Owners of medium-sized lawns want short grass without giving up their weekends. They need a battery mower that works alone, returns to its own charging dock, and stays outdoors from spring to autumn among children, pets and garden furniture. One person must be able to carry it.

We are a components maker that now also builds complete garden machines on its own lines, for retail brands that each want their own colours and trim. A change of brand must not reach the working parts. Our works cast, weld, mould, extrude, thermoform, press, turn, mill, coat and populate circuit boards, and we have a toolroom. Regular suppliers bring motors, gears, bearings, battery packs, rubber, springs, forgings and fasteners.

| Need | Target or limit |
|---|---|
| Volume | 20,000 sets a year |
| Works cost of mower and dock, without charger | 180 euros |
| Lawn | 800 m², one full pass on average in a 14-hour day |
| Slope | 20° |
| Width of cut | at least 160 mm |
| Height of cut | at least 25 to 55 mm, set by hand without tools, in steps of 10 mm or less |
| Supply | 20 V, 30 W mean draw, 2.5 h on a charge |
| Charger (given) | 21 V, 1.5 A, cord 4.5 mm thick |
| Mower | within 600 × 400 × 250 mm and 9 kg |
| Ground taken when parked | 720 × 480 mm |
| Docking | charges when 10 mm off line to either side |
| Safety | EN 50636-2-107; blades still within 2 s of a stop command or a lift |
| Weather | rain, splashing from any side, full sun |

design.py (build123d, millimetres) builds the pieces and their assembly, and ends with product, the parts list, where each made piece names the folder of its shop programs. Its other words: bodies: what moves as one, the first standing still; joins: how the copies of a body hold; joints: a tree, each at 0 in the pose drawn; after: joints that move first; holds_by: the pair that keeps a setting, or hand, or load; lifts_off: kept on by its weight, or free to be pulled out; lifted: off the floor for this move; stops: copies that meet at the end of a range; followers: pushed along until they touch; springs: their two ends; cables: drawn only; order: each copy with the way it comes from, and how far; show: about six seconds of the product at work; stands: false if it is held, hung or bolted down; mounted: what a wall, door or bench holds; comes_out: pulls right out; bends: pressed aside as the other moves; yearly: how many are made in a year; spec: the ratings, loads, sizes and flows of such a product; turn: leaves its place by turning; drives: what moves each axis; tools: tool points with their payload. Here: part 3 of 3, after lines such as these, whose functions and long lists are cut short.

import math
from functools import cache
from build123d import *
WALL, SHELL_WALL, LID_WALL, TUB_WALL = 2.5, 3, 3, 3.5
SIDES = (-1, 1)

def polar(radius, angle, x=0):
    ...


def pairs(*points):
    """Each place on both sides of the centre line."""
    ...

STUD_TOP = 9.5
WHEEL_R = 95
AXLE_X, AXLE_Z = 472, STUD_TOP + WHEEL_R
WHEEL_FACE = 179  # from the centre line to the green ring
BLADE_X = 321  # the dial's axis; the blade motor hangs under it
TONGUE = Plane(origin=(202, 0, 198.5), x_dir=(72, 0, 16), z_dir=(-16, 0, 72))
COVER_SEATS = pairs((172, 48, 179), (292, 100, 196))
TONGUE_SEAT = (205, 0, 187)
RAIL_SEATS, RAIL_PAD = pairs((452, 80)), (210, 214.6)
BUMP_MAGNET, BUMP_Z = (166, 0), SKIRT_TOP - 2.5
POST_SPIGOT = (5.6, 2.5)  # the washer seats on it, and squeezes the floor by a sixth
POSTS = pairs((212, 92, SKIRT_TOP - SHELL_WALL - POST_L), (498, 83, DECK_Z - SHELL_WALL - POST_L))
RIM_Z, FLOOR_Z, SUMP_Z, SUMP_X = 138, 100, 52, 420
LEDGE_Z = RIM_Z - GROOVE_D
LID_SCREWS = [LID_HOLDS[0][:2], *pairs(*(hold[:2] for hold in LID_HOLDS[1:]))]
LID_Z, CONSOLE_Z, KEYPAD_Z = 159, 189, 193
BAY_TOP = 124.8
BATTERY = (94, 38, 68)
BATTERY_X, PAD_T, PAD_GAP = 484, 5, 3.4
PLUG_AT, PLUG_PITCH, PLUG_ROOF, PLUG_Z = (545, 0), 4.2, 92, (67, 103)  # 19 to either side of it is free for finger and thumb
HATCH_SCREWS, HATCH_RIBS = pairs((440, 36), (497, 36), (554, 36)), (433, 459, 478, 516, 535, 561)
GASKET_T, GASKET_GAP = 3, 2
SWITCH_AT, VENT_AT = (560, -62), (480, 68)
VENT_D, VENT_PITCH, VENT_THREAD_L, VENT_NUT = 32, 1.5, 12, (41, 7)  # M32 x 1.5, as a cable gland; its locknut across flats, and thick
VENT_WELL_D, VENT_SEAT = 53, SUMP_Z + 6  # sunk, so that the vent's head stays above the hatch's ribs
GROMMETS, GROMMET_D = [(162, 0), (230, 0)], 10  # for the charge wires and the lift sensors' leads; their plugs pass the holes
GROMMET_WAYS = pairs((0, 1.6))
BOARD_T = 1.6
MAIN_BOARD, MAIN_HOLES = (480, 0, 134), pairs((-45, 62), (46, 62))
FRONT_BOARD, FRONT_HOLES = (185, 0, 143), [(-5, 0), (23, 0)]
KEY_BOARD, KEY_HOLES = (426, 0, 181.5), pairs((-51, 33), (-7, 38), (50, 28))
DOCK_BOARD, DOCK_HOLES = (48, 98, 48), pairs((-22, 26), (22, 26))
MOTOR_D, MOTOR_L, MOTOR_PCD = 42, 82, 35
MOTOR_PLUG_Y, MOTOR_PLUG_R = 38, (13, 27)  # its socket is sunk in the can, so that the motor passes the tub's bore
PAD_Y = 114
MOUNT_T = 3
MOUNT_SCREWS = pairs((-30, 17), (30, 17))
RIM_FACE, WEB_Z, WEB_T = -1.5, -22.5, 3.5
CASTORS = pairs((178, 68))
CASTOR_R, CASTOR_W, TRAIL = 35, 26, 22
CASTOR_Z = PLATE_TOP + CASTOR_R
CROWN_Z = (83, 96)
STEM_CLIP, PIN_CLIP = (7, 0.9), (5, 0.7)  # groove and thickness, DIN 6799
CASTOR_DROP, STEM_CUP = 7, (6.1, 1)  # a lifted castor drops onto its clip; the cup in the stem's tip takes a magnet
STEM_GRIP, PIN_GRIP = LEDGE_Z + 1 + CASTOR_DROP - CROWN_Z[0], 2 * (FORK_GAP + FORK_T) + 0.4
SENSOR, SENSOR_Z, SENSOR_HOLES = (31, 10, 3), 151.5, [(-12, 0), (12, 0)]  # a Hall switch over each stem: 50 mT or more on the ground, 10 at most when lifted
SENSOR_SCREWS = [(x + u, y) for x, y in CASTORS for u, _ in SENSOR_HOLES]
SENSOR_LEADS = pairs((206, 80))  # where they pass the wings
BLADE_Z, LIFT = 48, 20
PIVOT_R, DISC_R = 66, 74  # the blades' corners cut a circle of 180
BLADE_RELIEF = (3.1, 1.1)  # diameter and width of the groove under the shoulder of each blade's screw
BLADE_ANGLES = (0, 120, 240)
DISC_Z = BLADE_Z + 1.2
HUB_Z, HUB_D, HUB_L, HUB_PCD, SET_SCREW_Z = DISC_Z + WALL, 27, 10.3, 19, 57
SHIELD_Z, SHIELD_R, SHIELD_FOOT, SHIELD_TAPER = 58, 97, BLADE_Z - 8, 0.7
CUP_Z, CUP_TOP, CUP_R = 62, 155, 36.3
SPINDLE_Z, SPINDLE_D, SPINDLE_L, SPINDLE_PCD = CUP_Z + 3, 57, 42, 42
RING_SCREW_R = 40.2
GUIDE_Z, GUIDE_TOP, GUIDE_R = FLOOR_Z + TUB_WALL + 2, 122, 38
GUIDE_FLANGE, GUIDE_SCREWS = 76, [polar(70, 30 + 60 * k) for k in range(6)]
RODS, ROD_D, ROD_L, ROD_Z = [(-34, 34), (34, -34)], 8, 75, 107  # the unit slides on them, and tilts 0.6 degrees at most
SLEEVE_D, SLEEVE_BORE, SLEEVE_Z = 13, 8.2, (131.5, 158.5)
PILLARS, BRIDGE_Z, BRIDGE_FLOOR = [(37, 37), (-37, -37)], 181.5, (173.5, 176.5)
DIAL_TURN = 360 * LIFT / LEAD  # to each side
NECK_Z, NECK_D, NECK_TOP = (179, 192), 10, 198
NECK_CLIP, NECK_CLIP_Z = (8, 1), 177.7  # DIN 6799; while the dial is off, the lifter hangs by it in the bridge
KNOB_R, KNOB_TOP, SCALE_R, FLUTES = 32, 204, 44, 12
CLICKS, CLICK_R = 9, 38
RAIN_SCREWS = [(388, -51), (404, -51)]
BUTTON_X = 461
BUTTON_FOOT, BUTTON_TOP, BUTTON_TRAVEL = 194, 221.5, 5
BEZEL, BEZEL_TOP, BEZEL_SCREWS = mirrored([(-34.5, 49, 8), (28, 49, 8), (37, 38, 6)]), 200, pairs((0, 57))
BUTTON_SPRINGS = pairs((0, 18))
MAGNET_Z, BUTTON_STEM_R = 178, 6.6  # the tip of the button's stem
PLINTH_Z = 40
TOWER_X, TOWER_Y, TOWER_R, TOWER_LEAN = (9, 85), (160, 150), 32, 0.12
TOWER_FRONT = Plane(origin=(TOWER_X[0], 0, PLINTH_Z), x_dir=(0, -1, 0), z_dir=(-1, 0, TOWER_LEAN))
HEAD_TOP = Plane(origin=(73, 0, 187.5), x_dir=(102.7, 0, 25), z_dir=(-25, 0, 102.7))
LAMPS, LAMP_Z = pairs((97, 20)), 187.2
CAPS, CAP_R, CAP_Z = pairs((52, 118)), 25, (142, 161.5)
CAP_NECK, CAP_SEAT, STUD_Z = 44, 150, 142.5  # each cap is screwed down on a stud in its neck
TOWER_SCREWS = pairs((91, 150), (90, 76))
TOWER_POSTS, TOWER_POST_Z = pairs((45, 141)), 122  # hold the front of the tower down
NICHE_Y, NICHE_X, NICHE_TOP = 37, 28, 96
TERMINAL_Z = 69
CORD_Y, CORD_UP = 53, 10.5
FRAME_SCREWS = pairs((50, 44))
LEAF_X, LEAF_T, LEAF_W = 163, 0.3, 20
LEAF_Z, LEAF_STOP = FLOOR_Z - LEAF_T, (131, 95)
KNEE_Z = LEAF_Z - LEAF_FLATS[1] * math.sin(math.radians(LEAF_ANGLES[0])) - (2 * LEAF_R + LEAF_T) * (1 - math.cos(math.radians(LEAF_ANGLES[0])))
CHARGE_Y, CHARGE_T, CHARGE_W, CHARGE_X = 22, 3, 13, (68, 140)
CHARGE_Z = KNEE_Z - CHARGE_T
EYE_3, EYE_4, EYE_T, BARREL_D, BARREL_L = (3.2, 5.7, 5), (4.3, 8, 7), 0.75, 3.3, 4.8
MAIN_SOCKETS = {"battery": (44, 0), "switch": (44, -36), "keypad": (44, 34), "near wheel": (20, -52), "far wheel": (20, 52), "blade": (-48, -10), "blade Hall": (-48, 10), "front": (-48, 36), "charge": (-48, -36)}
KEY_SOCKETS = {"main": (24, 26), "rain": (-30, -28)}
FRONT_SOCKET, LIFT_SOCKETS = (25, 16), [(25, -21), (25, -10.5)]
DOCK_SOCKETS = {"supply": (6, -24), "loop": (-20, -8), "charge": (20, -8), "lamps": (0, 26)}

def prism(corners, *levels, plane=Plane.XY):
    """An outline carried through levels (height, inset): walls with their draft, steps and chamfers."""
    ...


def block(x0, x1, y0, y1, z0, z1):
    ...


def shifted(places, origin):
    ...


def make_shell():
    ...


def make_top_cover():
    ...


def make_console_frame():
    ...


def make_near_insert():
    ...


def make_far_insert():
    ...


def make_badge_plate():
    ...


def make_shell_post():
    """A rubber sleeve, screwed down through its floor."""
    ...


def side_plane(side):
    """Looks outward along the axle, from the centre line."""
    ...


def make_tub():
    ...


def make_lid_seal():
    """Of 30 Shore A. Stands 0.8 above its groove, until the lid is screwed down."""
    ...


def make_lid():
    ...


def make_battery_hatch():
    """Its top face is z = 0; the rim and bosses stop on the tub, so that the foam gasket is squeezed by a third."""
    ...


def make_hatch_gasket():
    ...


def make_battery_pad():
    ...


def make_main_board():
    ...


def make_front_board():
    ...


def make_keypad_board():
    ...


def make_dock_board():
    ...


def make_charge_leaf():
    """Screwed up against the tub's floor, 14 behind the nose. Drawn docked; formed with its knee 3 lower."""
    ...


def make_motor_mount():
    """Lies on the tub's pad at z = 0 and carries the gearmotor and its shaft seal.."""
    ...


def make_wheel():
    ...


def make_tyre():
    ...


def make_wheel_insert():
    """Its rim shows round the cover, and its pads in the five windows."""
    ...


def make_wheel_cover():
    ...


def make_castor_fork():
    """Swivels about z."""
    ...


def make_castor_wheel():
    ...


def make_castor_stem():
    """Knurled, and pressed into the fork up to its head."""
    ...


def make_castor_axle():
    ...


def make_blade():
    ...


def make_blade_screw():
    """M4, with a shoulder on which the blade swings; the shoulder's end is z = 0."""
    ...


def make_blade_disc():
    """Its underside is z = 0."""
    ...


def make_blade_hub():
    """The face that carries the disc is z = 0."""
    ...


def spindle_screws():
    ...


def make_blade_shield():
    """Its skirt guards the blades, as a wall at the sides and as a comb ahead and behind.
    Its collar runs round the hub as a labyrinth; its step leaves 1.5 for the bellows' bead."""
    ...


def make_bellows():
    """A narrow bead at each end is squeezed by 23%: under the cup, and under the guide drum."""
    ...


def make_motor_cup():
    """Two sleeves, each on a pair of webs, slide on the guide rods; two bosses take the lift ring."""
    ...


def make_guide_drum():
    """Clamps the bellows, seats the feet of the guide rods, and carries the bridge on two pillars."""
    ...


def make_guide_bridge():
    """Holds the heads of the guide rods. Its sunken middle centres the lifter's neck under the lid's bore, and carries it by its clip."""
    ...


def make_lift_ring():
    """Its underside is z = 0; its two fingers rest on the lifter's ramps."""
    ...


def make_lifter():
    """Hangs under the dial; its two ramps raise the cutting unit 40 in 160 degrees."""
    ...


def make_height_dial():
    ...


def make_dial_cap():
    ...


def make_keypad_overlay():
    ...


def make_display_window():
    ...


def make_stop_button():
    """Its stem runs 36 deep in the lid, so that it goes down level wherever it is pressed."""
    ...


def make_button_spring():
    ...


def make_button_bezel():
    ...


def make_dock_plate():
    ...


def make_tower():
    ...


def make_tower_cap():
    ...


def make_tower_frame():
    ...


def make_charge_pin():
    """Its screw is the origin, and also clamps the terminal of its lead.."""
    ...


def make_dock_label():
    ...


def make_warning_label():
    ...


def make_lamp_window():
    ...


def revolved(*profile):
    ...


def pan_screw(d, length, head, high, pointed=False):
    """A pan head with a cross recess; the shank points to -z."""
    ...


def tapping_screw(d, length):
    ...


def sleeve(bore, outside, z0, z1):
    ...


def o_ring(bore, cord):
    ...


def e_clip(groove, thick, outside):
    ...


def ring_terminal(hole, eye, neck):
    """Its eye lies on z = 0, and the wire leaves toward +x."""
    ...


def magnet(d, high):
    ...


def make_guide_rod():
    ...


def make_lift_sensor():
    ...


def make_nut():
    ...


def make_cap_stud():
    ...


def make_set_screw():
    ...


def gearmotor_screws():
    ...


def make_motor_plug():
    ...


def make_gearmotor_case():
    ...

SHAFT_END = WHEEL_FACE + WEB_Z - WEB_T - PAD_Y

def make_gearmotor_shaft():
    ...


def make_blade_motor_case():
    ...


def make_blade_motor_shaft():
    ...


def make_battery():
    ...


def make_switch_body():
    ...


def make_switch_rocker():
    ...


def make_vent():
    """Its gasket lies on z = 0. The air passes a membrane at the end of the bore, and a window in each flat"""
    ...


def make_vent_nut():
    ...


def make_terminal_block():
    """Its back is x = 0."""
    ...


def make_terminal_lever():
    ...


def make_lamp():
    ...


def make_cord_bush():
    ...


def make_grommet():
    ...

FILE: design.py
def make_battery_connector():
    """Panel plug and receptacle as one body, with a flange under the bay's roof and two ears over it."""
    roof = PLUG_ROOF + TUB_WALL + 0.05
    ear = lambda side: [(side * 1.8, PLUG_ROOF + 0.5), (side * 2.85, PLUG_ROOF + 0.5), (side * 2.85, roof), (side * 3.5, roof + 0.3), (side * 2.6, PLUG_Z[1] - 0.5), (side * 1.8, PLUG_Z[1] - 0.5)]
    with BuildPart() as plug:
        add([block(-6.9, 6.9, -2.7, 2.7, *PLUG_Z), block(-4, 4, -5, 5, PLUG_ROOF - 1.5, PLUG_ROOF), block(-1.7, 1.7, -5.5, -2, PLUG_Z[0] + 1, PLUG_Z[0] + 16)])
        add([prism(ear(side), (-2.5, 0), (2.5, 0), plane=Plane.YZ) for side in SIDES])
    return plug.part


def make_plunger_ball():
    with BuildPart() as ball:
        Sphere(2.5)
    return ball.part


# ---------------------------------------------------------------- assembly

DOWN = Rot(180, 0, 0)
SPINDLE = Pos(BLADE_X, 0)
BALL_AT = (BLADE_X - CLICK_R, 0, CONSOLE_Z - 0.6)
AXLES = [side_plane(side).location for side in SIDES]
MOTORS = [axle * Pos(0, 0, PAD_Y) * Rot(0, 0, 90 + 90 * side) for axle, side in zip(AXLES, SIDES)]  # both sockets face the tail
WHEELS = [axle * Pos(0, 0, WHEEL_FACE) for axle in AXLES]
BLADES = [SPINDLE * Rot(0, 0, angle) * Pos(PIVOT_R, 0) for angle in BLADE_ANGLES]
CASTOR_AXLES = [Pos(x + TRAIL, y, CASTOR_Z) * Rot(-math.copysign(90, y), 0, 0) for x, y in CASTORS]
BATTERY_Z = SUMP_Z - GASKET_GAP + PAD_GAP
TERMINAL = Pos(NICHE_X - 4, 0, TERMINAL_Z)
LEAVES, PINS = pairs((LEAF_X, CHARGE_Y)), pairs((CHARGE_X[0], CHARGE_Y))
RAIN_EYE_Z = CONSOLE_Z - LID_WALL - 3.2  # between two nuts


def at(places, z, turn=Rot()):
    return [Pos(place[0], place[1], z) * turn for place in places]


def board_screws(holes, origin):
    return at(shifted(holes, origin), origin[2] + BOARD_T)


if __name__ == "__main__":
    short_3, long_3, long_4 = tapping_screw(2.9, 9.5), tapping_screw(2.9, 13), tapping_screw(3.9, 13)
    post, mount, gearmotor, shaft, wheel_insert = make_shell_post(), make_motor_mount(), make_gearmotor_case(), make_gearmotor_shaft(), make_wheel_insert()
    fork, castor_wheel, stem, axle, blade, blade_screw = make_castor_fork(), make_castor_wheel(), make_castor_stem(), make_castor_axle(), make_blade(), make_blade_screw()
    pad, leaf, spring, cap, pin, lever, lamp, nut = make_battery_pad(), make_charge_leaf(), make_button_spring(), make_tower_cap(), make_charge_pin(), make_terminal_lever(), make_lamp(), make_nut()
    stud, cap_insert, post_washer, pilot_ring, electrode_ring = make_cap_stud(), sleeve(6, 7, -8, 0), sleeve(3.2, 9, 0, 0.8), o_ring(22, 1.5), o_ring(4, 1)
    m3x10, m4x10, m4x12, m5x12 = pan_screw(3, 10, 5.6, 2.4), pan_screw(4, 10, 8, 3.1), pan_screw(4, 12, 8, 3.1), pan_screw(5, 12, 9.5, 3.7)
    bush = revolved((4.02, -9), (4.6, -9), (5.045, -8.2), (5.045, 0), (7.5, 0), (7.5, 0.95), (4.02, 0.95))  # sold oversize, for a press fit
    shaft_seal = revolved((7.5, 0), (10.7, 0), (11, 0.5), (11, 7), (9.5, 7), (9.5, 2), (7.5, 2), (7.5, 6), (6, 5.2), (6.5, 4), (6.5, 1))
    stem_magnet, sensor, rod, grommet, motor_plug, eye_3, eye_4 = magnet(6, 3), make_lift_sensor(), make_guide_rod(), make_grommet(), make_motor_plug(), ring_terminal(*EYE_3), ring_terminal(*EYE_4)
    motor_ring, washer, insert, stem_clip, axle_clip = o_ring(MOTOR_D, 2), sleeve(5.3, 10, 0, 1), sleeve(4, 5, -6, 0), e_clip(*STEM_CLIP, 14), e_clip(*PIN_CLIP, 11)
    assembly = Compound(children=[
        make_dock_plate(),  # Dock plate-1
        make_tower(),  # Tower-1
        make_tower_frame(),  # Tower frame-1
        *[place * cap for place in at(CAPS, CAP_Z[0])],  # Tower cap
        *[place * cap_insert for place in at(CAPS, CAP_SEAT, DOWN)],  # Cap insert
        *[place * stud for place in at(CAPS, STUD_Z, DOWN)],  # Cap stud
        *[place * pin for place in at(PINS, CHARGE_Z)],  # Charge pin
        *[place * eye_3 for place in at(PINS, KNEE_Z, Rot(0, 0, 180))],  # Pin terminal
        Pos(DOCK_BOARD) * make_dock_board(),  # Dock board-1
        HEAD_TOP.location * Pos(0, 0, -0.5) * make_dock_label(),  # Dock label-1
        TOWER_FRONT.location * make_warning_label(),  # Warning label-1
        HEAD_TOP.location * Pos(0, 0, -0.5) * make_lamp_window(),  # Lamp window-1
        *[place * lamp for place in at(LAMPS, LAMP_Z)],  # Status lamp
        TERMINAL * make_terminal_block(),  # Terminal block-1
        TERMINAL * Pos(0, -6) * lever,  # Red terminal lever-1
        TERMINAL * Pos(0, 6) * lever,  # Black terminal lever-1
        TOWER_FRONT.location * Pos(-CORD_Y, CORD_UP, -WALL) * make_cord_bush(),  # Cord bush-1
        *[place * long_4 for place in at(TOWER_SCREWS, PLINTH_Z + WALL)],  # Tower screw
        *[place * long_4 for place in at(TOWER_POSTS, TOWER_POST_Z - WALL, DOWN)],  # Plinth screw
        *[place * long_4 for place in at(FRAME_SCREWS, PLINTH_Z + WALL)],  # Frame screw
        *[place * short_3 for place in at(PINS, KNEE_Z + EYE_T)],  # Pin screw
        *[place * short_3 for place in board_screws(DOCK_HOLES, DOCK_BOARD)],  # Dock board screw
        *[TERMINAL * Pos(-6.6, y, 3) * Rot(0, -90, 0) * long_3 for y in (-7, 7)],  # Terminal screw
        make_tub(),  # Tub-1
        Pos(0, 0, LEDGE_Z) * make_lid_seal(),  # Lid seal-1
        make_lid(),  # Lid-1
        *[place * long_4 for place in at(LID_SCREWS, RIM_Z + 3)],  # Lid screw
        Pos(BATTERY_X, 0, BATTERY_Z) * make_battery(),  # Battery-1
        Pos(*PLUG_AT) * make_battery_connector(),  # Battery connector-1
        *[Pos(BATTERY_X, 0, z) * pad for z in (SUMP_Z - GASKET_GAP, BAY_TOP - PAD_T)],  # Battery pad
        Pos(0, 0, SUMP_Z - GASKET_GAP) * make_battery_hatch(),  # Battery hatch-1
        Pos(0, 0, SUMP_Z - GASKET_GAP) * make_hatch_gasket(),  # Hatch gasket-1
        *[place * long_3 for place in at(HATCH_SCREWS, SUMP_Z - GASKET_GAP - 3, DOWN)],  # Hatch screw
        Pos(*SWITCH_AT, SUMP_Z) * DOWN * make_switch_body(),  # Main switch-1
        Pos(*SWITCH_AT, SUMP_Z) * DOWN * make_switch_rocker(),  # Switch rocker-1
        Pos(*VENT_AT, VENT_SEAT) * make_vent(),  # Vent-1
        Pos(*VENT_AT, VENT_SEAT + TUB_WALL) * make_vent_nut(),  # Vent nut-1
        *[place * grommet for place in at(GROMMETS, FLOOR_Z)],  # Grommet
        *[place * leaf for place in at(LEAVES, LEAF_Z)],  # Charge leaf
        *[place * eye_3 for place in at(LEAVES, LEAF_Z, DOWN)],  # Leaf terminal
        *[place * short_3 for place in at(LEAVES, LEAF_Z - EYE_T, DOWN)],  # Leaf screw
        Pos(MAIN_BOARD) * make_main_board(),  # Main board-1
        *[place * short_3 for place in board_screws(MAIN_HOLES, MAIN_BOARD)],  # Main board screw
        Pos(FRONT_BOARD) * make_front_board(),  # Front board-1
        *[place * short_3 for place in board_screws(FRONT_HOLES, FRONT_BOARD)],  # Front board screw
        Pos(KEY_BOARD) * make_keypad_board(),  # Keypad board-1
        *[place * short_3 for place in at(shifted(KEY_HOLES, KEY_BOARD), KEY_BOARD[2], DOWN)],  # Keypad screw
        Pos(0, 0, KEYPAD_Z) * make_keypad_overlay(),  # Keypad overlay-1
        Pos(0, 0, KEYPAD_Z - 1) * make_display_window(),  # Display window-1
        *[place * electrode_ring for place in at(RAIN_SCREWS, CONSOLE_Z - 0.38)],  # Electrode O-ring
        *[place * m4x12 for place in at(RAIN_SCREWS, CONSOLE_Z)],  # Rain electrode
        *[place * nut for z in (CONSOLE_Z - LID_WALL, RAIN_EYE_Z - EYE_T) for place in at(RAIN_SCREWS, z, DOWN)],  # Electrode nut
        *[Pos(*screw, RAIN_EYE_Z) * Rot(0, 0, 90 - 90 * side) * DOWN * eye_4 for screw, side in zip(RAIN_SCREWS, SIDES)],  # Rain terminal
        Pos(BUTTON_X, 0) * make_stop_button(),  # Stop button-1
        Pos(BUTTON_X, 0) * make_button_bezel(),  # Button bezel-1
        *[place * spring for place in at(shifted(BUTTON_SPRINGS, (BUTTON_X, 0)), CONSOLE_Z)],  # Button spring
        Pos(BUTTON_X, 0, MAGNET_Z) * magnet(10, 5),  # Button magnet-1
        *[place * short_3 for place in at(shifted(BEZEL_SCREWS, (BUTTON_X, 0)), CONSOLE_Z + WALL)],  # Bezel screw
        SPINDLE * make_height_dial(),  # Height dial-1
        SPINDLE * Pos(0, 0, KNOB_TOP - 0.4) * make_dial_cap(),  # Dial cap-1
        SPINDLE * Pos(0, 0, NECK_TOP + 2.2) * long_4,  # Dial screw-1
        SPINDLE * Pos(0, 0, NECK_Z[1] - 1.5) * o_ring(NECK_D, 2),  # Dial O-ring-1
        Pos(BALL_AT) * revolved((0, -6), (2.6, -6), (3, -5.5), (3, 0), (3.25, 0), (3.25, 1), (2.35, 1), (2.55, 0.5), (2.55, -4.5), (0, -4.5)),  # Plunger body-1
        Pos(BALL_AT) * make_plunger_ball(),  # Plunger ball-1
        SPINDLE * make_lifter(),  # Lifter-1
        SPINDLE * Pos(0, 0, NECK_CLIP_Z) * Rot(0, 0, 180) * e_clip(*NECK_CLIP, 16),  # Lifter clip-1
        SPINDLE * make_guide_drum(),  # Guide drum-1
        *[SPINDLE * place * rod for place in at(RODS, ROD_Z)],  # Guide rod
        SPINDLE * make_guide_bridge(),  # Guide bridge-1
        *[SPINDLE * place * short_3 for place in at(PILLARS, BRIDGE_Z)],  # Bridge screw
        *[SPINDLE * place * long_4 for place in at(GUIDE_SCREWS, GUIDE_Z + 3)],  # Guide screw
        SPINDLE * make_bellows(),  # Bellows-1
        SPINDLE * make_motor_cup(),  # Motor cup-1
        SPINDLE * Pos(0, 0, CUP_TOP) * make_lift_ring(),  # Lift ring-1
        *[SPINDLE * place * short_3 for place in at(pairs((0, RING_SCREW_R)), CUP_TOP + 3)],  # Ring screw
        SPINDLE * Pos(0, 0, SPINDLE_Z - 0.58) * o_ring(50, 1.5),  # Spindle O-ring-1
        SPINDLE * Pos(0, 0, SPINDLE_Z) * make_blade_motor_case(),  # Blade motor-1
        SPINDLE * Pos(0, 0, SPINDLE_Z) * make_blade_motor_shaft(),  # Blade motor shaft-1
        SPINDLE * make_blade_shield(),  # Blade shield-1
        *[SPINDLE * place * m4x12 for place in at(spindle_screws(), SHIELD_Z, DOWN)],  # Spindle screw

        SPINDLE * Pos(0, 0, HUB_Z) * make_blade_hub(),  # Blade hub-1
        SPINDLE * Pos(11.5, 0, SET_SCREW_Z) * Rot(0, 90, 0) * make_set_screw(),  # Set screw-1
        SPINDLE * Pos(0, 0, DISC_Z) * make_blade_disc(),  # Blade disc-1
        *[SPINDLE * place * m3x10 for place in at([polar(HUB_PCD / 2, 60 + a) for a in BLADE_ANGLES], DISC_Z, DOWN)],  # Disc screw
        *[place * Pos(0, 0, DISC_Z) * DOWN * insert for place in BLADES],  # Disc insert
        *[place * Pos(0, 0, BLADE_Z) * blade for place in BLADES],  # Blade
        *[place * Pos(0, 0, DISC_Z) * DOWN * blade_screw for place in BLADES],  # Blade screw
        *[place * gearmotor for place in MOTORS],  # Gearmotor
        *[place * motor_plug for place in MOTORS],  # Motor plug
        *[place * Pos(0, 0, PAD_Y) * shaft for place in AXLES],  # Gearmotor shaft
        *[place * Pos(0, 0, PAD_Y) * mount for place in AXLES],  # Motor mount
        *[place * Pos(0, 0, PAD_Y - 1.5) * motor_ring for place in AXLES],  # Motor O-ring
        *[place * Pos(0, 0, PAD_Y + 0.58) * pilot_ring for place in AXLES],  # Pilot O-ring
        *[place * Pos(0, 0, PAD_Y + 3.5) * shaft_seal for place in AXLES],  # Shaft seal
        *[place * hole * m4x10 for place in AXLES for hole in at(gearmotor_screws(), PAD_Y + MOUNT_T)],  # Gearmotor screw
        *[place * hole * long_4 for place in AXLES for hole in at(MOUNT_SCREWS, PAD_Y + MOUNT_T)],  # Mount screw
        *[place * make_wheel() for place in WHEELS],  # Wheel
        *[place * make_tyre() for place in WHEELS],  # Tyre
        *[place * Pos(0, 0, WEB_Z) * washer for place in WHEELS],  # Wheel washer
        *[place * Pos(0, 0, WEB_Z + 1) * m5x12 for place in WHEELS],  # Wheel screw
        *[place * wheel_insert for place in WHEELS],  # Wheel insert
        *[place * make_wheel_cover() for place in WHEELS],  # Wheel cover
        *[place * bush for place in at(CASTORS, LEDGE_Z) + at(CASTORS, CROWN_Z[1] + 1, DOWN)],  # Castor bush
        *[place * fork for place in at(CASTORS, 0)],  # Castor fork
        *[place * stem for place in at(CASTORS, CROWN_Z[0])],  # Castor stem
        *[Pos(x, y, CROWN_Z[0] + STEM_GRIP) * Rot(0, 0, -math.copysign(90, y)) * stem_clip for x, y in CASTORS],  # Stem clip
        *[place * stem_magnet for place in at(CASTORS, CROWN_Z[0] + STEM_GRIP + 3 - STEM_CUP[1])],  # Stem magnet
        *[place * sensor for place in at(CASTORS, SENSOR_Z)],  # Lift sensor
        *[place * short_3 for place in at(SENSOR_SCREWS, SENSOR_Z + SENSOR[2])],  # Sensor screw
        *[place * castor_wheel for place in CASTOR_AXLES],  # Castor wheel
        *[place * Pos(0, 0, -PIN_GRIP / 2) * axle for place in CASTOR_AXLES],  # Castor axle
        *[place * Pos(0, 0, PIN_GRIP / 2) * axle_clip for place in CASTOR_AXLES],  # Axle clip
        *[Pos(place) * post for place in POSTS],  # Shell post
        *[Pos(x, y, z + POST_SPIGOT[1]) * post_washer for x, y, z in POSTS],  # Post washer
        *[Pos(x, y, z + POST_SPIGOT[1] + 0.8) * short_3 for x, y, z in POSTS],  # Post screw
        make_shell(),  # Shell-1
        Pos(*BUMP_MAGNET, BUMP_Z) * magnet(12, 5),  # Bump magnet-1
        make_top_cover(),  # Top cover-1
        make_console_frame(),  # Console frame-1
        make_near_insert(),  # Near insert-1
        make_far_insert(),  # Far insert-1
        TONGUE.location * Pos(0, 0, 1.5) * make_badge_plate(),  # Badge plate-1
        *[Pos(x, y, z - SHELL_WALL) * DOWN * short_3 for x, y, z in [TONGUE_SEAT, *COVER_SEATS]],  # Cover screw
        *[place * long_3 for place in at(RAIL_SEATS, RAIL_PAD[0], DOWN)],  # Rail screw
    ])


# ---------------------------------------------------------------- product


def copies(name, count, first=1):
    return [f"{name}-{k}" for k in range(first, first + count)]


def put(way, travel, *names):
    return {"put": list(names), "from": list(way), "travel": travel}


def fit(name, way, travel, first, *steps):
    """A group that is built aside on its first copies, and then put in."""
    return [{"group": name, "steps": [{"put": first}, *steps]}, put(way, travel, "@" + name)]


def made(material, finish, *names, **more):
    return {name: {"folder": name.lower().replace(" ", "_"), "material": material, "finish": finish, **more} for name in names}


def bought(what, *names, **more):
    return {name: {"bought": what, **more} for name in names}


def tapped(d, pitch, places, z0, z1, male=False):
    return [{"male": male, "d": d, "pitch": pitch, "from": [*place, z0], "to": [*place, z1]} for place in places]


def rolled(back, turn, castors):
    wheels = {f"{name} wheel": round(math.degrees(back / WHEEL_R) - side * turn * (WHEEL_FACE + WEB_Z) / WHEEL_R) for name, side in zip(NAMES, SIDES)}
    return {**wheels, **{f"{name} castor": -round(math.degrees(castors / CASTOR_R)) for name in NAMES}}


def run(body, d, *corners):
    """The points of a cable that is laid on one body through corners, with bends of 3.3 diameters."""
    points = [Vector(corner) for corner in corners]
    ways = [(b - a).normalized() for a, b in zip(points, points[1:])]
    stations = [(points[0], ways[0])]
    for point, a, b in zip(points[1:], ways, ways[1:]):
        reach = 3.3 * d * math.tan(math.acos(a.dot(b)) / 2)
        stations += [(point - a * reach, a), (point + b * reach, b)]
    return [[body, [round(v, 2) for v in point], [round(v, 3) for v in way]] for point, way in [*stations, (points[-1], ways[-1])]]


def cable(d, colour, *corners, body="chassis", on=()):
    return {"d": d, "finish": colour + " rubber", "through": [*on, *run(body, d, *corners)]}


def socket(board, place, *heights):
    """Corners straight over a socket, down to its pads; or up to them, on the board's underside."""
    x, y = shifted([place], board)[0]
    return [(x, y, z) for z in (*heights, board[2] + (BOARD_T if heights[0] > board[2] else 0))]


def main_socket(name, height):
    return socket(MAIN_BOARD, MAIN_SOCKETS[name], height)


def dock_socket(name, height):
    return socket(DOCK_BOARD, DOCK_SOCKETS[name], height)


def blade_cable(d, y, name):
    """Leaves the cup low in its notch, and stands in a free arch that follows the cutting height, well under the keypad board."""
    cup = run("carriage", d, (BLADE_X + SPINDLE_D / 2, y, SPINDLE_Z + 25), (BLADE_X + 31, y, SPINDLE_Z + 33), (BLADE_X + 32, y, 134), (BLADE_X + 57, y, 138))
    (x, y, top), pads = main_socket(name, 152)
    return cable(d, "black", (x, y, top), pads, on=cup)


def wheel_cable(side, name):
    start, y = AXLE_X + MOTOR_PLUG_R[1], side * MOTOR_PLUG_Y
    return cable(4.5, "black", (start, y, AXLE_Z), (start + 15, y, AXLE_Z), (start + 15, side * 84, AXLE_Z), (start + 6, side * 84, 147), *main_socket(name, 163))


def battery_leads(d, colour, way):
    """From the battery to its plug, in a loop that lets the plug be drawn; and from there to the main board."""
    (x, _, top), pads = main_socket("battery", 160)
    plug, y, z = (PLUG_AT[0] - way * PLUG_PITCH, PLUG_AT[1]), way * VH_PITCH, 82 - way * PLUG_PITCH
    loop = cable(d, colour, (BATTERY_X + BATTERY[0] / 2, 9, z), (plug[0], 15, z), (plug[0], 15, 58), (*plug, 58), (*plug, PLUG_Z[0]))
    return [loop, cable(d, colour, (*plug, PLUG_Z[1]), (*plug, top), (x, y, top), (x, y, pads[2]))]


def switch_lead(side):
    (x, y, top), pads = main_socket("switch", 162)
    tab, pin = (SWITCH_AT[0], SWITCH_AT[1] + side * 3.5), y + side * VH_PITCH / 2
    return cable(2.2, "red", (*tab, SUMP_Z + 22), (*tab, 110), (552, pin - 4, 140), (550, pin, top), (x, pin, top), (x, pin, pads[2]))


def lamp_lead(pin, lamp, side):
    (x, y, top), pads = dock_socket("lamps", 128)
    x, leg, rise = x + 2 * pin - 3, (lamp[0] + side * 1.27, lamp[1]), 1.5 * pin
    return cable(1.2, "red" if side < 0 else "black", (x, y, pads[2]), (x, y, top + rise - 2), (x + 4, 44, top + rise), (62 + side, leg[1], 160 - side), (leg[0] - 8, leg[1], 178 - side), (*leg, LAMP_Z - 3), body="dock")


def barrel_end(eye, at, z, way=1, up=-1):
    """Where the wire leaves a ring terminal, and the first corner after it."""
    return [(at[0] + way * (eye[2] + BARREL_L + reach), at[1], z + up * BARREL_D / 2) for reach in (0, 7)]


def charge_wire(side, colour):
    x, y, z = GROMMETS[0][0], GROMMET_WAYS[side > 0][1], 124 + side * 1.3
    outside = [*barrel_end(EYE_3, LEAVES[side > 0], LEAF_Z), (LEAF_X + 17, side * 5, 89), (x, y, 89)]
    (end_x, end_y, top), pads = main_socket("charge", 158)
    return cable(2, colour, *outside, (x, y, z), (178, -18, z), (228, -22, z), (272, -62, z), (395, -62, z), (412, end_y + y, top), (end_x, end_y + y, top), (end_x, end_y + y, pads[2]))


def sensor_lead(k):
    """Down through the wing, and up through the tub's floor to the front board."""
    (x, y), hole, z = CASTORS[k], SENSOR_LEADS[k], SENSOR_Z + SENSOR[2] / 2
    way, (end_x, end_y) = (GROMMETS[1][0], GROMMET_WAYS[k][1]), shifted(LIFT_SOCKETS, FRONT_BOARD)[k]
    return cable(2, "black", (x + SENSOR[0] / 2, y, z), (x + 20, y, z), (*hole, z), (*hole, 91), (*way, 91), (*way, 118), (way[0] + 2, end_y, SIDE_SOCKET_Z), (end_x, end_y, SIDE_SOCKET_Z))


def rain_wire(screw, side):
    (x, y, low), pads = socket(KEY_BOARD, KEY_SOCKETS["rain"], 168)
    start, corner = barrel_end(EYE_4, screw, RAIN_EYE_Z, side)
    return cable(1.6, "blue", start, corner, (*corner[:2], low), (x + side, y, low), (x + side, y, pads[2]))


def pin_wire(at):
    start, corner = barrel_end(EYE_3, at, KNEE_Z, -1, 1)
    return [(*corner[:2], 112 + at[1] / 15), corner, start]


def dock_pair(d, name, height, *ends):
    """Two wires from a socket of the dock's board, each through its own corners."""
    (x, y, top), pads = dock_socket(name, height)
    return [cable(d, colour, (x + side * 1.25, y, pads[2]), (x + side * 1.25, y, top + 1.5 * side), *end, body="dock") for side, colour, end in zip(SIDES, ("red", "black"), ends)]


ABOVE, UNDER, FRONT, BEHIND = (0, 0, 1), (0, 0, -1), (-1, 0, 0), (1, 0, 0)
DARK, BLACK, GREY, GREEN = "#3c3c3f plastic", "#232325 plastic", "#70777c plastic", "#8fd400 plastic"
NAMES = ("near", "far")
VH_PITCH = 3.96  # of the battery's and the switch's plugs
SIDE_SOCKET_Z = FRONT_BOARD[2] + 3.4
BACKED_OUT, MOWN = 450, 700
GEARMOTOR = "brushless planetary gear motor 42 mm, 20 V 15 W, 150:1, 30 rpm, 3.4 N m, Hall sensors, with a sunken 8-way socket, output bearings for knocks of 180 N sideways at the tread of a 190 mm wheel"
BLADE_MOTOR = "brushless motor 57 mm, 20 V 60 W, 2800 rpm, Hall sensors, sealed bearings"


def drive_steps(k, out):
    inward = (0, -out[1], 0)
    return [
        *fit(f"drive {k}", out, 110, [f"Gearmotor-{k}", f"Gearmotor shaft-{k}"], put(out, 50, f"Pilot O-ring-{k}"), put(out, 50, f"Motor mount-{k}"), put(out, 20, *copies("Gearmotor screw", 4, 4 * k - 3)), put(out, 45, f"Shaft seal-{k}"), put(inward, 90, f"Motor O-ring-{k}")),
        put(out, 25, *copies("Mount screw", 4, 4 * k - 3)),
        put(BEHIND, 12, f"Motor plug-{k}"),
    ]


def castor_steps(k, out):
    inward = (0, -out[1], 0)
    return [
        *fit(f"castor {k}", UNDER, 70, [f"Castor fork-{k}"], put(UNDER, 70, f"Castor stem-{k}"), put(UNDER, 60, f"Castor wheel-{k}"), put(inward, 45, f"Castor axle-{k}"), put(FRONT, 15, f"Axle clip-{k}"), put(ABOVE, 10, f"Stem magnet-{k}")),
        put(out, 15, f"Stem clip-{k}"),
        put(ABOVE, 10, f"Lift sensor-{k}"),
        put(ABOVE, 20, *copies("Sensor screw", 2, 2 * k - 1)),
    ]


def wheel_steps(k, out):
    return [
        *fit(f"wheel {k}", out, 40, [f"Wheel-{k}"], put(out, 50, f"Tyre-{k}")),
        put(out, 30, f"Wheel washer-{k}"),
        put(out, 40, f"Wheel screw-{k}"),
        put(out, 15, f"Wheel insert-{k}"),
        put(out, 40, f"Wheel cover-{k}"),
    ]


OUTWARD = [(k, (0, side, 0)) for k, side in enumerate(SIDES, 1)]
DOCK_ORDER = [
    {"put": ["Dock plate-1"]},
    put(ABOVE, 20, "Dock board-1"),
    put(ABOVE, 20, *copies("Dock board screw", 4)),
    *fit("tower frame", ABOVE, 30, ["Tower frame-1"], put(BEHIND, 40, *copies("Charge pin", 2)), put(ABOVE, 10, *copies("Pin terminal", 2)), put(ABOVE, 20, *copies("Pin screw", 2)), put(FRONT, 30, "Terminal block-1", "Red terminal lever-1", "Black terminal lever-1"), put(FRONT, 25, *copies("Terminal screw", 2))),
    put(ABOVE, 20, *copies("Frame screw", 2)),
    *fit("tower", ABOVE, 160, ["Tower-1"], put(UNDER, 160, *copies("Status lamp", 2), *copies("Cap stud", 2)), put(ABOVE, 10, "Dock label-1", "Lamp window-1"), put(FRONT, 10, "Warning label-1"), put((-TOWER_LEAN, 0, -1), 25, "Cord bush-1")),
    put(ABOVE, 20, *copies("Tower screw", 4)),
    put(UNDER, 140, *copies("Plinth screw", 2)),
    *(step for k in (1, 2) for step in fit(f"cap {k}", ABOVE, 25, [f"Tower cap-{k}"], put(UNDER, 20, f"Cap insert-{k}"))),
]
MOWER_ORDER = [
    put(ABOVE, 15, *copies("Castor bush", 2)),
    put(UNDER, 15, *copies("Castor bush", 2, 3), *copies("Grommet", 2)),
    put(UNDER, 90, "Battery connector-1"),
    put(UNDER, 30, "Main switch-1", "Switch rocker-1"),
    put(UNDER, 30, *copies("Charge leaf", 2)),
    put(UNDER, 20, *copies("Leaf terminal", 2)),
    put(UNDER, 30, *copies("Leaf screw", 2)),
    put(UNDER, 30, "Vent-1"),
    put(ABOVE, 20, "Vent nut-1"),
    put(ABOVE, 85, "Bellows-1"),
    put(ABOVE, 45, "Guide drum-1"),
    put(ABOVE, 50, *copies("Guide screw", 6)),
    *fit("spindle", ABOVE, 100, ["Blade motor-1", "Blade motor shaft-1"], put(UNDER, 20, "Blade hub-1"), put(BEHIND, 30, "Set screw-1"), put(UNDER, 20, "Spindle O-ring-1"), put(UNDER, 110, "Motor cup-1")),
    put(ABOVE, 60, *copies("Guide rod", 2)),
    put(UNDER, 30, "Blade shield-1"),
    put(UNDER, 25, *copies("Spindle screw", 4)),
    *fit("disc", UNDER, 20, ["Blade disc-1"], put(UNDER, 10, *copies("Disc insert", 3)), put(UNDER, 10, *copies("Blade", 3)), put(UNDER, 15, *copies("Blade screw", 3))),
    put(UNDER, 20, *copies("Disc screw", 3)),
    *fit("lifter", ABOVE, 60, ["Lifter-1"], put(ABOVE, 50, "Lift ring-1"), put(ABOVE, 30, "Guide bridge-1"), put(BEHIND, 30, "Lifter clip-1")),
    put(ABOVE, 20, *copies("Bridge screw", 2)),
    put(ABOVE, 40, *copies("Ring screw", 2)),
    *(step for k, out in OUTWARD for step in drive_steps(k, out) + castor_steps(k, out)),
    put(ABOVE, 30, "Main board-1", "Front board-1"),
    put(ABOVE, 20, *copies("Main board screw", 4), *copies("Front board screw", 2)),
    put(ABOVE, 20, "Lid seal-1"),
    *fit(
        "lid", ABOVE, 70, ["Lid-1"],
        put(ABOVE, 15, "Plunger body-1", "Plunger ball-1"),
        put(ABOVE, 10, "Display window-1", *copies("Electrode O-ring", 2)),
        put(ABOVE, 10, "Keypad overlay-1", *copies("Rain electrode", 2)),
        put(UNDER, 55, *copies("Electrode nut", 2)),
        put(UNDER, 55, *copies("Rain terminal", 2)),
        put(UNDER, 55, *copies("Electrode nut", 2, 3)),
        put(UNDER, 55, "Keypad board-1"),
        put(UNDER, 55, *copies("Keypad screw", 6)),
        put(ABOVE, 15, *copies("Button spring", 2)),
        *fit("button", ABOVE, 45, ["Stop button-1"], put(UNDER, 10, "Button magnet-1")),
        put(ABOVE, 40, "Button bezel-1"),
        put(ABOVE, 20, *copies("Bezel screw", 2)),
    ),
    put(ABOVE, 25, *copies("Lid screw", len(LID_SCREWS))),
    put(ABOVE, 15, "Dial O-ring-1"),
    put(ABOVE, 20, "Height dial-1"),
    put(ABOVE, 20, "Dial screw-1"),
    put(ABOVE, 10, "Dial cap-1"),
    *fit("battery", UNDER, 85, ["Battery-1"], put(ABOVE, 10, "Battery pad-2"), put(UNDER, 10, "Battery pad-1")),
    *fit("hatch", UNDER, 20, ["Battery hatch-1"], put(ABOVE, 10, "Hatch gasket-1")),
    put(UNDER, 20, *copies("Hatch screw", 6)),
    put(ABOVE, 20, *copies("Shell post", 4)),
    put(ABOVE, 45, *copies("Post washer", 4)),
    put(ABOVE, 45, *copies("Post screw", 4)),
    *fit(
        "shell", ABOVE, 190, ["Shell-1"],
        put(UNDER, 130, "Bump magnet-1"),
        put(ABOVE, 60, "Console frame-1"),
        *fit("cover", ABOVE, 110, ["Top cover-1"], put(ABOVE, 30, "Near insert-1", "Far insert-1")),
        put(UNDER, 40, *copies("Cover screw", 5), *copies("Rail screw", 2)),
        put(ABOVE, 10, "Badge plate-1"),
    ),
    *(step for k, out in OUTWARD for step in wheel_steps(k, out)),
]
CHASSIS = [
    "Tub-1", "Lid seal-1", "Lid-1", "Battery-1", "Battery connector-1", "Battery hatch-1", "Hatch gasket-1", "Main switch-1", "Vent-1", "Vent nut-1", "Main board-1", "Front board-1", "Keypad board-1", "Keypad overlay-1",
    "Display window-1", "Button bezel-1", "Dial O-ring-1", "Plunger body-1", "Guide drum-1", "Guide bridge-1", "Shell-1", "Bump magnet-1", "Top cover-1", "Console frame-1", "Near insert-1", "Far insert-1", "Badge plate-1",
    *(one for name in ("Battery pad", "Charge leaf", "Leaf screw", "Front board screw", "Rain electrode", "Button spring", "Bezel screw", "Gearmotor", "Motor mount", "Motor O-ring", "Pilot O-ring", "Electrode O-ring", "Shaft seal", "Rail screw") for one in copies(name, 2)),
    *(one for name in ("Grommet", "Leaf terminal", "Rain terminal", "Motor plug", "Lift sensor", "Guide rod", "Bridge screw") for one in copies(name, 2)),
    *(one for name in ("Main board screw", "Electrode nut", "Sensor screw", "Castor bush", "Shell post", "Post washer", "Post screw") for one in copies(name, 4)),
    *(one for name in ("Hatch screw", "Keypad screw", "Guide screw") for one in copies(name, 6)),
    *copies("Gearmotor screw", 8), *copies("Mount screw", 8), *copies("Cover screw", 5), *copies("Lid screw", len(LID_SCREWS)),
]

product = {
    "name": "Robotic lawn mower with charging dock",
    "yearly": 20000,
    "pieces": {
        **made("ASA", DARK, "Shell", "Console frame", "Near insert", "Far insert", "Wheel cover", "Tower", "Tower frame"),
        **made("ASA", BLACK, "Lid", "Height dial", "Button bezel"),
        **made("ASA", GREY, "Top cover"),
        **made("ASA", GREEN, "Wheel insert"),
        **made("ASA", "#c8302e plastic", "Stop button"),
        **made("PP", DARK, "Tower cap"),
        **made("PP-GF30", BLACK, "Tub", "Battery hatch", "Blade shield"),
        **made("PP-GF30", "#2c2c2e plastic", "Dock plate", "Wheel"),
        **made("TPE", "#38383a plastic", "Tyre"),
        **made("PA6-GF30", BLACK, "Motor mount", "Castor fork", "Guide drum", "Guide bridge", "Motor cup", "Lift ring", "Blade disc"),
        **made("PA6", BLACK, "Castor wheel"),
        **made("acetal (POM)", "white plastic", "Lifter"),
        **made("rubber EPDM", "black rubber", "Shell post", "Bellows"),
        **made("silicone", "white plastic", "Lid seal"),
        **made("foam", "dark grey plastic", "Battery pad", "Hatch gasket"),
        **made("PET", "#19191a plastic", "Keypad overlay", "Dial cap", "Dock label", "Warning label"),
        **made("PC", "#4b5040 plastic", "Display window", "Lamp window"),
        **made("PC", GREEN, "Badge plate"),
        **made("FR4", "green", "Main board", "Front board", "Keypad board", "Dock board"),
        **made("cold-heading steel C10C", "zinc steel", "Castor stem", "Castor axle"),
        **made("bolt steel 23MnB4", "zinc steel", "Blade screw", threads=tapped(4, 0.7, [(0, 0)], -BLADE_RELIEF[1], -6, True)),
        **made("stainless steel 420", "stainless steel", "Blade"),
        **made("stainless steel 304", "stainless steel", "Button spring"),
        **made("aluminium 6061-T6", "aluminium", "Blade hub"),
        **made("stainless spring steel 301", "stainless steel", "Charge leaf", flexible=True),
        **made("brass C260", "nickel", "Charge pin"),
        **bought(GEARMOTOR, "Gearmotor", material="steel", finish="steel", grams=500, threads=tapped(4, 0.7, gearmotor_screws(), 0, -9)),
        **bought(GEARMOTOR, "Gearmotor shaft", material="hardened steel", finish="steel", grams=50, threads=tapped(5, 0.8, [(0, 0)], SHAFT_END, SHAFT_END - 12)),
        **bought(BLADE_MOTOR, "Blade motor", material="steel", finish="steel", grams=480, threads=tapped(4, 0.7, spindle_screws(), 0, 8)),
        **bought(BLADE_MOTOR, "Blade motor shaft", material="hardened steel", finish="steel", grams=18),
        **bought("lithium-ion battery pack 20 V 5.0 Ah, 5S2P 18650, with protection board and thermistor", "Battery", material="PVC", finish="blue plastic", grams=560),
        **bought("keyed and latched connector pair for panels, 3 ways in a row, pitch 4.2, 13 A", "Battery connector", material="PA6", finish="white plastic", grams=4),
        **bought("sealed round rocker switch with gasket, hole 20, on-off, 10 A, IP65", "Main switch", "Switch rocker", material="PA6", finish="black plastic", grams=3),
        **bought("press-in ball plunger with collar, GN 614, 6 x 7, stainless, 6.5 to 13 N", "Plunger body", material="stainless steel", finish="steel", grams=0.5),
        **bought("press-in ball plunger with collar, GN 614, 6 x 7, stainless, 6.5 to 13 N", "Plunger ball", material="hardened steel", finish="steel", grams=0.5),
        **bought("two-pole spring terminal for panels, 3 A, with leads and plug", "Terminal block", "Black terminal lever", material="PA6", finish="black plastic", grams=3),
        **bought("two-pole spring terminal for panels, 3 A, with leads and plug", "Red terminal lever", material="PA6", finish="red plastic", grams=1),
        **bought("screw-in membrane vent M32 x 1.5 with gasket, IP67, 16 l/min at 12 mbar", "Vent", material="PA6", finish="black plastic", grams=17, threads=tapped(VENT_D, VENT_PITCH, [(0, 0)], 0, VENT_THREAD_L, True)),  # passes the air that the bellows moves
        **bought("nylon locknut M32 x 1.5 for cable glands", "Vent nut", material="PA6", finish="black plastic", grams=5.5, threads=tapped(VENT_D, VENT_PITCH, [(0, 0)], 0, VENT_NUT[1])),
        **bought("push-in rubber sealing grommet for a 10 mm hole, two slit ways for leads of 2, 1.5 mm panel", "Grommet", material="rubber", finish="black rubber", grams=0.7),
        **bought("keyed 8-way plug on the gear motor's cable, 3 A", "Motor plug", material="PA6", finish="black plastic", grams=1.2),
        **bought("potted Hall switch 31 x 10 x 3 with two screw holes, 3 to 24 V, omnipolar, on by 35 mT and off by 15, IP67, with three-core lead and plug", "Lift sensor", material="PA6", finish="black plastic", grams=1.5),
        **bought("bare crimp ring terminal M3, 0.5 to 1.5 mm2", "Leaf terminal", "Pin terminal", material="copper, tinned", finish="tin", grams=0.4),
        **bought("bare crimp ring terminal M4, 0.5 to 1.5 mm2", "Rain terminal", material="copper, tinned", finish="tin", grams=0.55),
        **bought("strain relief, moulded on the charger's 4.5 cord, for a slot of 10 in a 2.5 wall", "Cord bush", material="rubber", finish="black rubber", grams=0.6),
        **bought("rotary shaft seal 12 x 22 x 7, type A, nbr", "Shaft seal", material="rubber", finish="black rubber", grams=4.1),
        **bought("flanged plain bush 8 x 10 x 10, flange 15, plastic", "Castor bush", material="filled pa6 with solid lubricant", finish="dark grey plastic", grams=0.55),
        **bought("ORING 42x2", "Motor O-ring"),
        **bought("ORING 22x1.5", "Pilot O-ring"),
        **bought("ORING 50x1.5", "Spindle O-ring"),
        **bought("ORING 4x1", "Electrode O-ring"),
        **bought("ORING 10x2", "Dial O-ring"),
        **bought("MAGNET 6x3", "Stem magnet"),
        **bought("MAGNET 10x5", "Button magnet"),
        **bought("MAGNET 12x5", "Bump magnet"),
        **bought("ISO2338 8x75", "Guide rod"),
        **bought("LED 3", "Status lamp"),  # the pair comes soldered and sleeved on its loom
        **bought("INSERT M4x6", "Disc insert"),
        **bought("INSERT M6x8", "Cap insert"),
        **bought("carriage bolt M6 x 16, DIN 603, class 4.6, zinc plated", "Cap stud", material="zinc steel", finish="zinc steel", grams=6.2, threads=tapped(6, 1, [(0, 0)], -16, -5, True)),
        **bought("DIN6799 8", "Lifter clip"),
        **bought("DIN6799 7", "Stem clip"),
        **bought("DIN6799 5", "Axle clip"),
        # Set screw, disc, blade, spindle, gearmotor and wheel screws are pre-coated with thread lock
        **bought("ISO4026 M4x8", "Set screw"),
        **bought("ISO4032 M4", "Electrode nut", finish="stainless steel"),
        **bought("ISO7045 M4x12", "Rain electrode", finish="stainless steel"),
        **bought("ISO7045 M3x10", "Disc screw"),
        **bought("ISO7045 M4x10", "Gearmotor screw"),
        **bought("ISO7045 M4x12", "Spindle screw"),
        **bought("ISO7045 M5x12", "Wheel screw"),
        **bought("large or penny washer ISO7093 M3, 9 x 0.8, zinc steel", "Post washer", material="steel", finish="zinc steel", grams=0.35),
        **bought("ISO7089 M5", "Wheel washer"),
        **bought("TAPPING 2.9x9.5", "Pin screw", "Dock board screw", "Leaf screw", "Main board screw", "Front board screw", "Keypad screw", "Bezel screw", "Ring screw", "Bridge screw", "Sensor screw", "Cover screw", "Post screw"),
        **bought("TAPPING 2.9x13", "Terminal screw", "Hatch screw", "Rail screw"),
        **bought("TAPPING 3.9x13", "Tower screw", "Frame screw", "Lid screw", "Plinth screw", "Guide screw", "Mount screw", "Dial screw"),
    },
    "bodies": {
        "dock": ["Dock plate-1"],
        "chassis": CHASSIS,
        **{f"{side} wheel": [f"{name}-{k}" for name in ("Gearmotor shaft", "Wheel", "Tyre", "Wheel washer", "Wheel screw", "Wheel insert", "Wheel cover")] for k, side in enumerate(NAMES, 1)},
        **{f"{side} fork": [f"{name}-{k}" for name in ("Castor fork", "Castor stem", "Stem clip", "Stem magnet", "Castor axle", "Axle clip")] for k, side in enumerate(NAMES, 1)},
        **{f"{side} castor": [f"Castor wheel-{k}"] for k, side in enumerate(NAMES, 1)},
        "dial": ["Height dial-1", "Dial cap-1", "Dial screw-1", "Lifter-1", "Lifter clip-1"],
        "detent": ["Plunger ball-1"],
        "carriage": ["Motor cup-1", "Bellows-1", "Lift ring-1", "Blade motor-1", "Spindle O-ring-1", "Blade shield-1", *copies("Ring screw", 2), *copies("Spindle screw", 4)],
        "disc": ["Blade motor shaft-1", "Blade hub-1", "Set screw-1", "Blade disc-1", *copies("Disc screw", 3), *copies("Disc insert", 3), *copies("Blade screw", 3)],
        **{f"blade {k}": [f"Blade-{k}"] for k in (1, 2, 3)},
        "stop button": ["Stop button-1", "Button magnet-1"],
        "rocker": ["Switch rocker-1"],
    },
    "joins": [
        *([name, "Tower-1", "glue"] for name in ("Dock label-1", "Warning label-1", "Lamp window-1", *copies("Status lamp", 2))),
        *([name, "Tower-1", "press"] for name in copies("Cap stud", 2)),
        ["Cord bush-1", "Tower-1", "press"],  # its groove grips the slot's edge, and the plinth's rim keeps it in
        *([name, "Tub-1", "press"] for name in copies("Castor bush", 4)),
        *([name, "Tub-1", "snap"] for name in ("Main switch-1", *copies("Grommet", 2), "Battery connector-1")),
        *([name, "Battery-1", "glue"] for name in copies("Battery pad", 2)),
        ["Plunger body-1", "Lid-1", "press"],
        *([name, "Lid-1", "glue"] for name in ("Keypad overlay-1", "Display window-1")),
        ["Dial cap-1", "Height dial-1", "glue"],  # peels off, to reach the dial's screw
        ["Badge plate-1", "Console frame-1", "glue"],
        ["Bump magnet-1", "Shell-1", "glue"],
        *([name, "Top cover-1", "glue"] for name in ("Near insert-1", "Far insert-1")),
        *([name, "Shell-1", "snap"] for name in copies("Shell post", 4)),
        ["Button magnet-1", "Stop button-1", "glue"],
        ["Lifter clip-1", "Lifter-1", "snap"],
        *([name, "Blade disc-1", "press"] for name in copies("Disc insert", 3)),
        *([f"{a}-{k}", f"{b}-{k}", how] for k in (1, 2) for a, b, how in (("Cap insert", "Tower cap", "press"), ("Tyre", "Wheel", "overmould"), ("Wheel cover", "Wheel", "snap"), ("Shaft seal", "Motor mount", "press"), ("Castor stem", "Castor fork", "press"), ("Castor axle", "Castor fork", "press"), ("Stem clip", "Castor stem", "snap"), ("Stem magnet", "Castor stem", "glue"), ("Motor plug", "Gearmotor", "press"), ("Axle clip", "Castor axle", "snap"))),
    ],
    "joints": [
        {"name": "travel", "type": "turn-slide", "on": "dock", "moves": "chassis", "at": [AXLE_X, 0, STUD_TOP], "axis": [1, 0, 0], "about": [0, 0, 1], "range": {"slide": [0, MOWN], "turn": [-180, 180]}, "after": {"travel.slide": BACKED_OUT}, "lifts_off": True, "comes_out": True},
        *({"name": f"{name} wheel", "type": "hinge", "on": "chassis", "moves": f"{name} wheel", "at": [AXLE_X, side * PAD_Y, AXLE_Z], "axis": [0, 1, 0]} for name, side in zip(NAMES, SIDES)),
        # The mower's weight on the lawn pushes each stem home; off the lawn it falls by its own
        *({"name": f"{name} swivel", "type": "turn-slide", "on": "chassis", "moves": f"{name} fork", "at": [x, y, RIM_Z - 20], "axis": [0, 0, 1], "range": {"slide": [-CASTOR_DROP, 0], "turn": [-180, 180]}, "after": {"travel.slide": MOWN}, "lifted": True} for name, (x, y) in zip(NAMES, CASTORS)),
        *({"name": f"{name} castor", "type": "hinge", "on": f"{name} fork", "moves": f"{name} castor", "at": [x + TRAIL, y, CASTOR_Z], "axis": [0, 1, 0]} for name, (x, y) in zip(NAMES, CASTORS)),
        {"name": "dial", "type": "hinge", "on": "chassis", "moves": "dial", "at": [BLADE_X, 0, CONSOLE_Z], "axis": [0, 0, -1], "range": [-DIAL_TURN, DIAL_TURN], "holds_by": ["Plunger ball-1", "Height dial-1"]},  # 0.36 N m at least, against 0.1 from the cutting unit
        {"name": "detent", "type": "slide", "on": "chassis", "moves": "detent", "at": list(BALL_AT), "axis": [0, 0, -1], "range": [0, 1.5]},
        {"name": "cutting height", "type": "slide", "on": "chassis", "moves": "carriage", "at": [BLADE_X, 0, sum(SLEEVE_Z) / 2], "axis": [0, 0, 1], "range": [-LIFT, LIFT]},
        {"name": "blade disc", "type": "hinge", "on": "carriage", "moves": "disc", "at": [BLADE_X, 0, SPINDLE_Z], "axis": [0, 0, 1]},
        *({"name": f"blade {k}", "type": "hinge", "on": "disc", "moves": f"blade {k}", "at": [*polar(PIVOT_R, angle, BLADE_X), BLADE_Z], "axis": [0, 0, 1]} for k, angle in enumerate(BLADE_ANGLES, 1)),
        {"name": "stop", "type": "slide", "on": "chassis", "moves": "stop button", "at": [BUTTON_X, 0, BEZEL_TOP], "axis": [0, 0, -1], "range": [0, BUTTON_TRAVEL]},
        {"name": "main switch", "type": "hinge", "on": "chassis", "moves": "rocker", "at": [*SWITCH_AT, SUMP_Z], "axis": [1, 0, 0], "range": [0, 20], "holds_by": ["Switch rocker-1", "Main switch-1"]},
    ],
    "stops": [
        *({"joint": "dial", "at": side * DIAL_TURN, "between": ["Height dial-1", "Lid-1"]} for side in SIDES),
        *({"joint": f"{name} swivel.slide", "at": end, "between": [f"{piece}-{k}", f"Castor bush-{k + bush}"]} for k, name in enumerate(NAMES, 1) for end, piece, bush in ((0, "Castor fork", 2), (-CASTOR_DROP, "Stem clip", 0))),
        {"joint": "stop", "at": 0, "between": ["Stop button-1", "Button bezel-1"]},
        {"joint": "stop", "at": BUTTON_TRAVEL, "between": ["Stop button-1", "Lid-1"]},
    ],
    "followers": [
        {"joint": "cutting height", "between": ["Lift ring-1", "Lifter-1"], "toward": -1},
        {"joint": "detent", "between": ["Plunger ball-1", "Height dial-1"], "toward": -1},
        *({"joint": f"{name} swivel.slide", "between": [f"Castor wheel-{k}", "Dock plate-1"], "toward": -1} for k, name in enumerate(NAMES, 1)),
    ],
    "drives": [
        *({"joint": f"{name} wheel", "by": [f"Gearmotor-{k}", f"Gearmotor shaft-{k}"], "rated": 3.4, "peak": 8, "speed": 180} for k, name in enumerate(NAMES, 1)),
        {"joint": "blade disc", "by": ["Blade motor-1", "Blade motor shaft-1"], "rated": 0.2, "peak": 0.35, "speed": 16800},
    ],
    "tools": [{"on": "Blade disc-1", "at": [BLADE_X, 0, BLADE_Z], "payload_kg": 0}],
    "bends": [[f"Charge leaf-{k}", f"Charge pin-{k}"] for k in (1, 2)],
    "springs": [
        *({"copy": f"Button spring-{k}", "from": ["chassis", [BUTTON_X, y, CONSOLE_Z]], "to": ["stop button", [BUTTON_X, y, BUTTON_TOP - 2.2]]} for k, (_, y) in enumerate(BUTTON_SPRINGS, 1)),
        {"copy": "Bellows-1", "from": ["chassis", [BLADE_X, 0, GUIDE_Z]], "to": ["carriage", [BLADE_X, 0, SHIELD_Z + WALL]]},
    ],
    # Rails. Dock: 21 V by the cord from a charger that holds 1.5 A until the pack is full, fuse 3 A. Its board only switches that
    # current to the pins, so the rail follows the pack while it charges. The board pulses the boundary loop (2 to 5 ohms) with
    # 0.85 A through 20 ohms, a twentieth of the time, measures that current, and lights the two lamps from 5 V.
    # Mower: battery 15 to 21 V, fuse 10 A and main switch, 9 A peak (the blade starts while the wheels rest), to the three
    # motor drivers; 12 V for their gates; 5 V 0.7 A from a step-down converter, which the battery or the dock feeds, so that a flat
    # pack is charged: for the motors' Hall sensors, the display, and the keypad board's own 3.3 V; 3.3 V 0.25 A for controller,
    # radio, tilt sensor, front board and lift sensors.
    # Each wheel motor (2.5 A peak): its own three-phase driver (3.5 A, 6.5 A peak), phases and Hall lines in one 8-core cable.
    # Blade motor (3.4 A, 6 A peak): a third such driver, a phase cable and a Hall cable, both in an arch beside the cup.
    # Stop button: its magnet lies between two Hall switches on the keypad board. By the keypad cable one reaches the controller,
    # which brakes; the other, at the shortest slap or a broken wire, clears a latch that cuts the gate supply of all three
    # drivers until the start key is pressed. Keys, display and rain electrodes hang on that board.
    # Lift: a Hall switch over each castor's stem, by its lead to the front board; a dropped castor or a broken lead stops the blades.
    # Bump, and a pull on the shell: its magnet over the front board's three Hall sensors; that board also carries both boundary coils.
    "cables": [
        *battery_leads(2.2, "red", -1), *battery_leads(2.2, "black", 0), *battery_leads(1.2, "white", 1),
        *(switch_lead(side) for side in SIDES),
        *(wheel_cable(side, f"{name} wheel") for name, side in zip(NAMES, SIDES)),
        blade_cable(4, -2.2, "blade"),
        blade_cable(2.5, 2.6, "blade Hall"),
        cable(3.5, "grey", *socket(KEY_BOARD, KEY_SOCKETS["main"], 165)[::-1], (450, -28, 165), (505, -28, 165), *main_socket("keypad", 165)),  # long enough to lift the lid
        cable(4, "grey", (*shifted([FRONT_SOCKET], FRONT_BOARD)[0], SIDE_SOCKET_Z), (234, 16, SIDE_SOCKET_Z), (275, 58, SIDE_SOCKET_Z), (385, 58, SIDE_SOCKET_Z), (405, 36, 162), *main_socket("front", 162)),
        *(sensor_lead(k) for k in (0, 1)),
        charge_wire(-1, "red"),
        charge_wire(1, "black"),
        *(rain_wire(screw, side) for screw, side in zip(RAIN_SCREWS, SIDES)),
        cable(4.5, "black", (-31, 183, 2.3), (-33, 140, 14), (-20, CORD_Y + 8, 46), (4, CORD_Y, 49.8), (22, CORD_Y, 50.2), (40, CORD_Y + 2, 84), *dock_socket("supply", 78), body="dock"),
        *dock_pair(2, "charge", 112, *(pin_wire(at) for at in PINS)),
        *dock_pair(1.6, "loop", 90, *([(46, 50, 88 + y), (46, y, TERMINAL_Z - 3 + y), (NICHE_X + 5, y, TERMINAL_Z - 3)] for y in (-2, 2))),
        *(lamp_lead(2 * k + (side > 0), lamp, side) for k, lamp in enumerate(LAMPS) for side in SIDES),
    ],
    "order": [*DOCK_ORDER, *fit("mower", BEHIND, 60, ["Tub-1"], *MOWER_ORDER)],
    "show": [
        {"move": {"dial": DIAL_TURN}, "seconds": 0.4},
        {"move": {"dial": -DIAL_TURN / 2}, "seconds": 0.5},
        {"move": {"travel.slide": BACKED_OUT, **rolled(BACKED_OUT, 0, BACKED_OUT), "near swivel.turn": 180, "far swivel.turn": 180}, "seconds": 1.3},
        {"move": {"travel.turn": 180, **rolled(BACKED_OUT, 180, 1400), "near swivel.turn": 103, "far swivel.turn": 77, "blade disc": 900}, "seconds": 2.6},
        {"move": {"travel.slide": MOWN, **rolled(2 * BACKED_OUT - MOWN, 180, 1650), "near swivel.turn": 0, "far swivel.turn": 0, "blade disc": 3600}, "seconds": 1.6},
        {"move": {"stop": BUTTON_TRAVEL}, "seconds": 0.3},
    ],
    # The dock is pegged to the lawn in use. The mower stands free, and tips over its axle only at 33 degrees
    "stands": False,
    "mounted": ["Dock plate-1"],
    "spec": {"grams": 9700, "volts": 20, "watts": 30, "run_hours": 2.5, "work": [{"drive": "dial", "by": "hand", "out": "cutting height", "travel": 2 * LIFT, "newtons": 11}]},
}
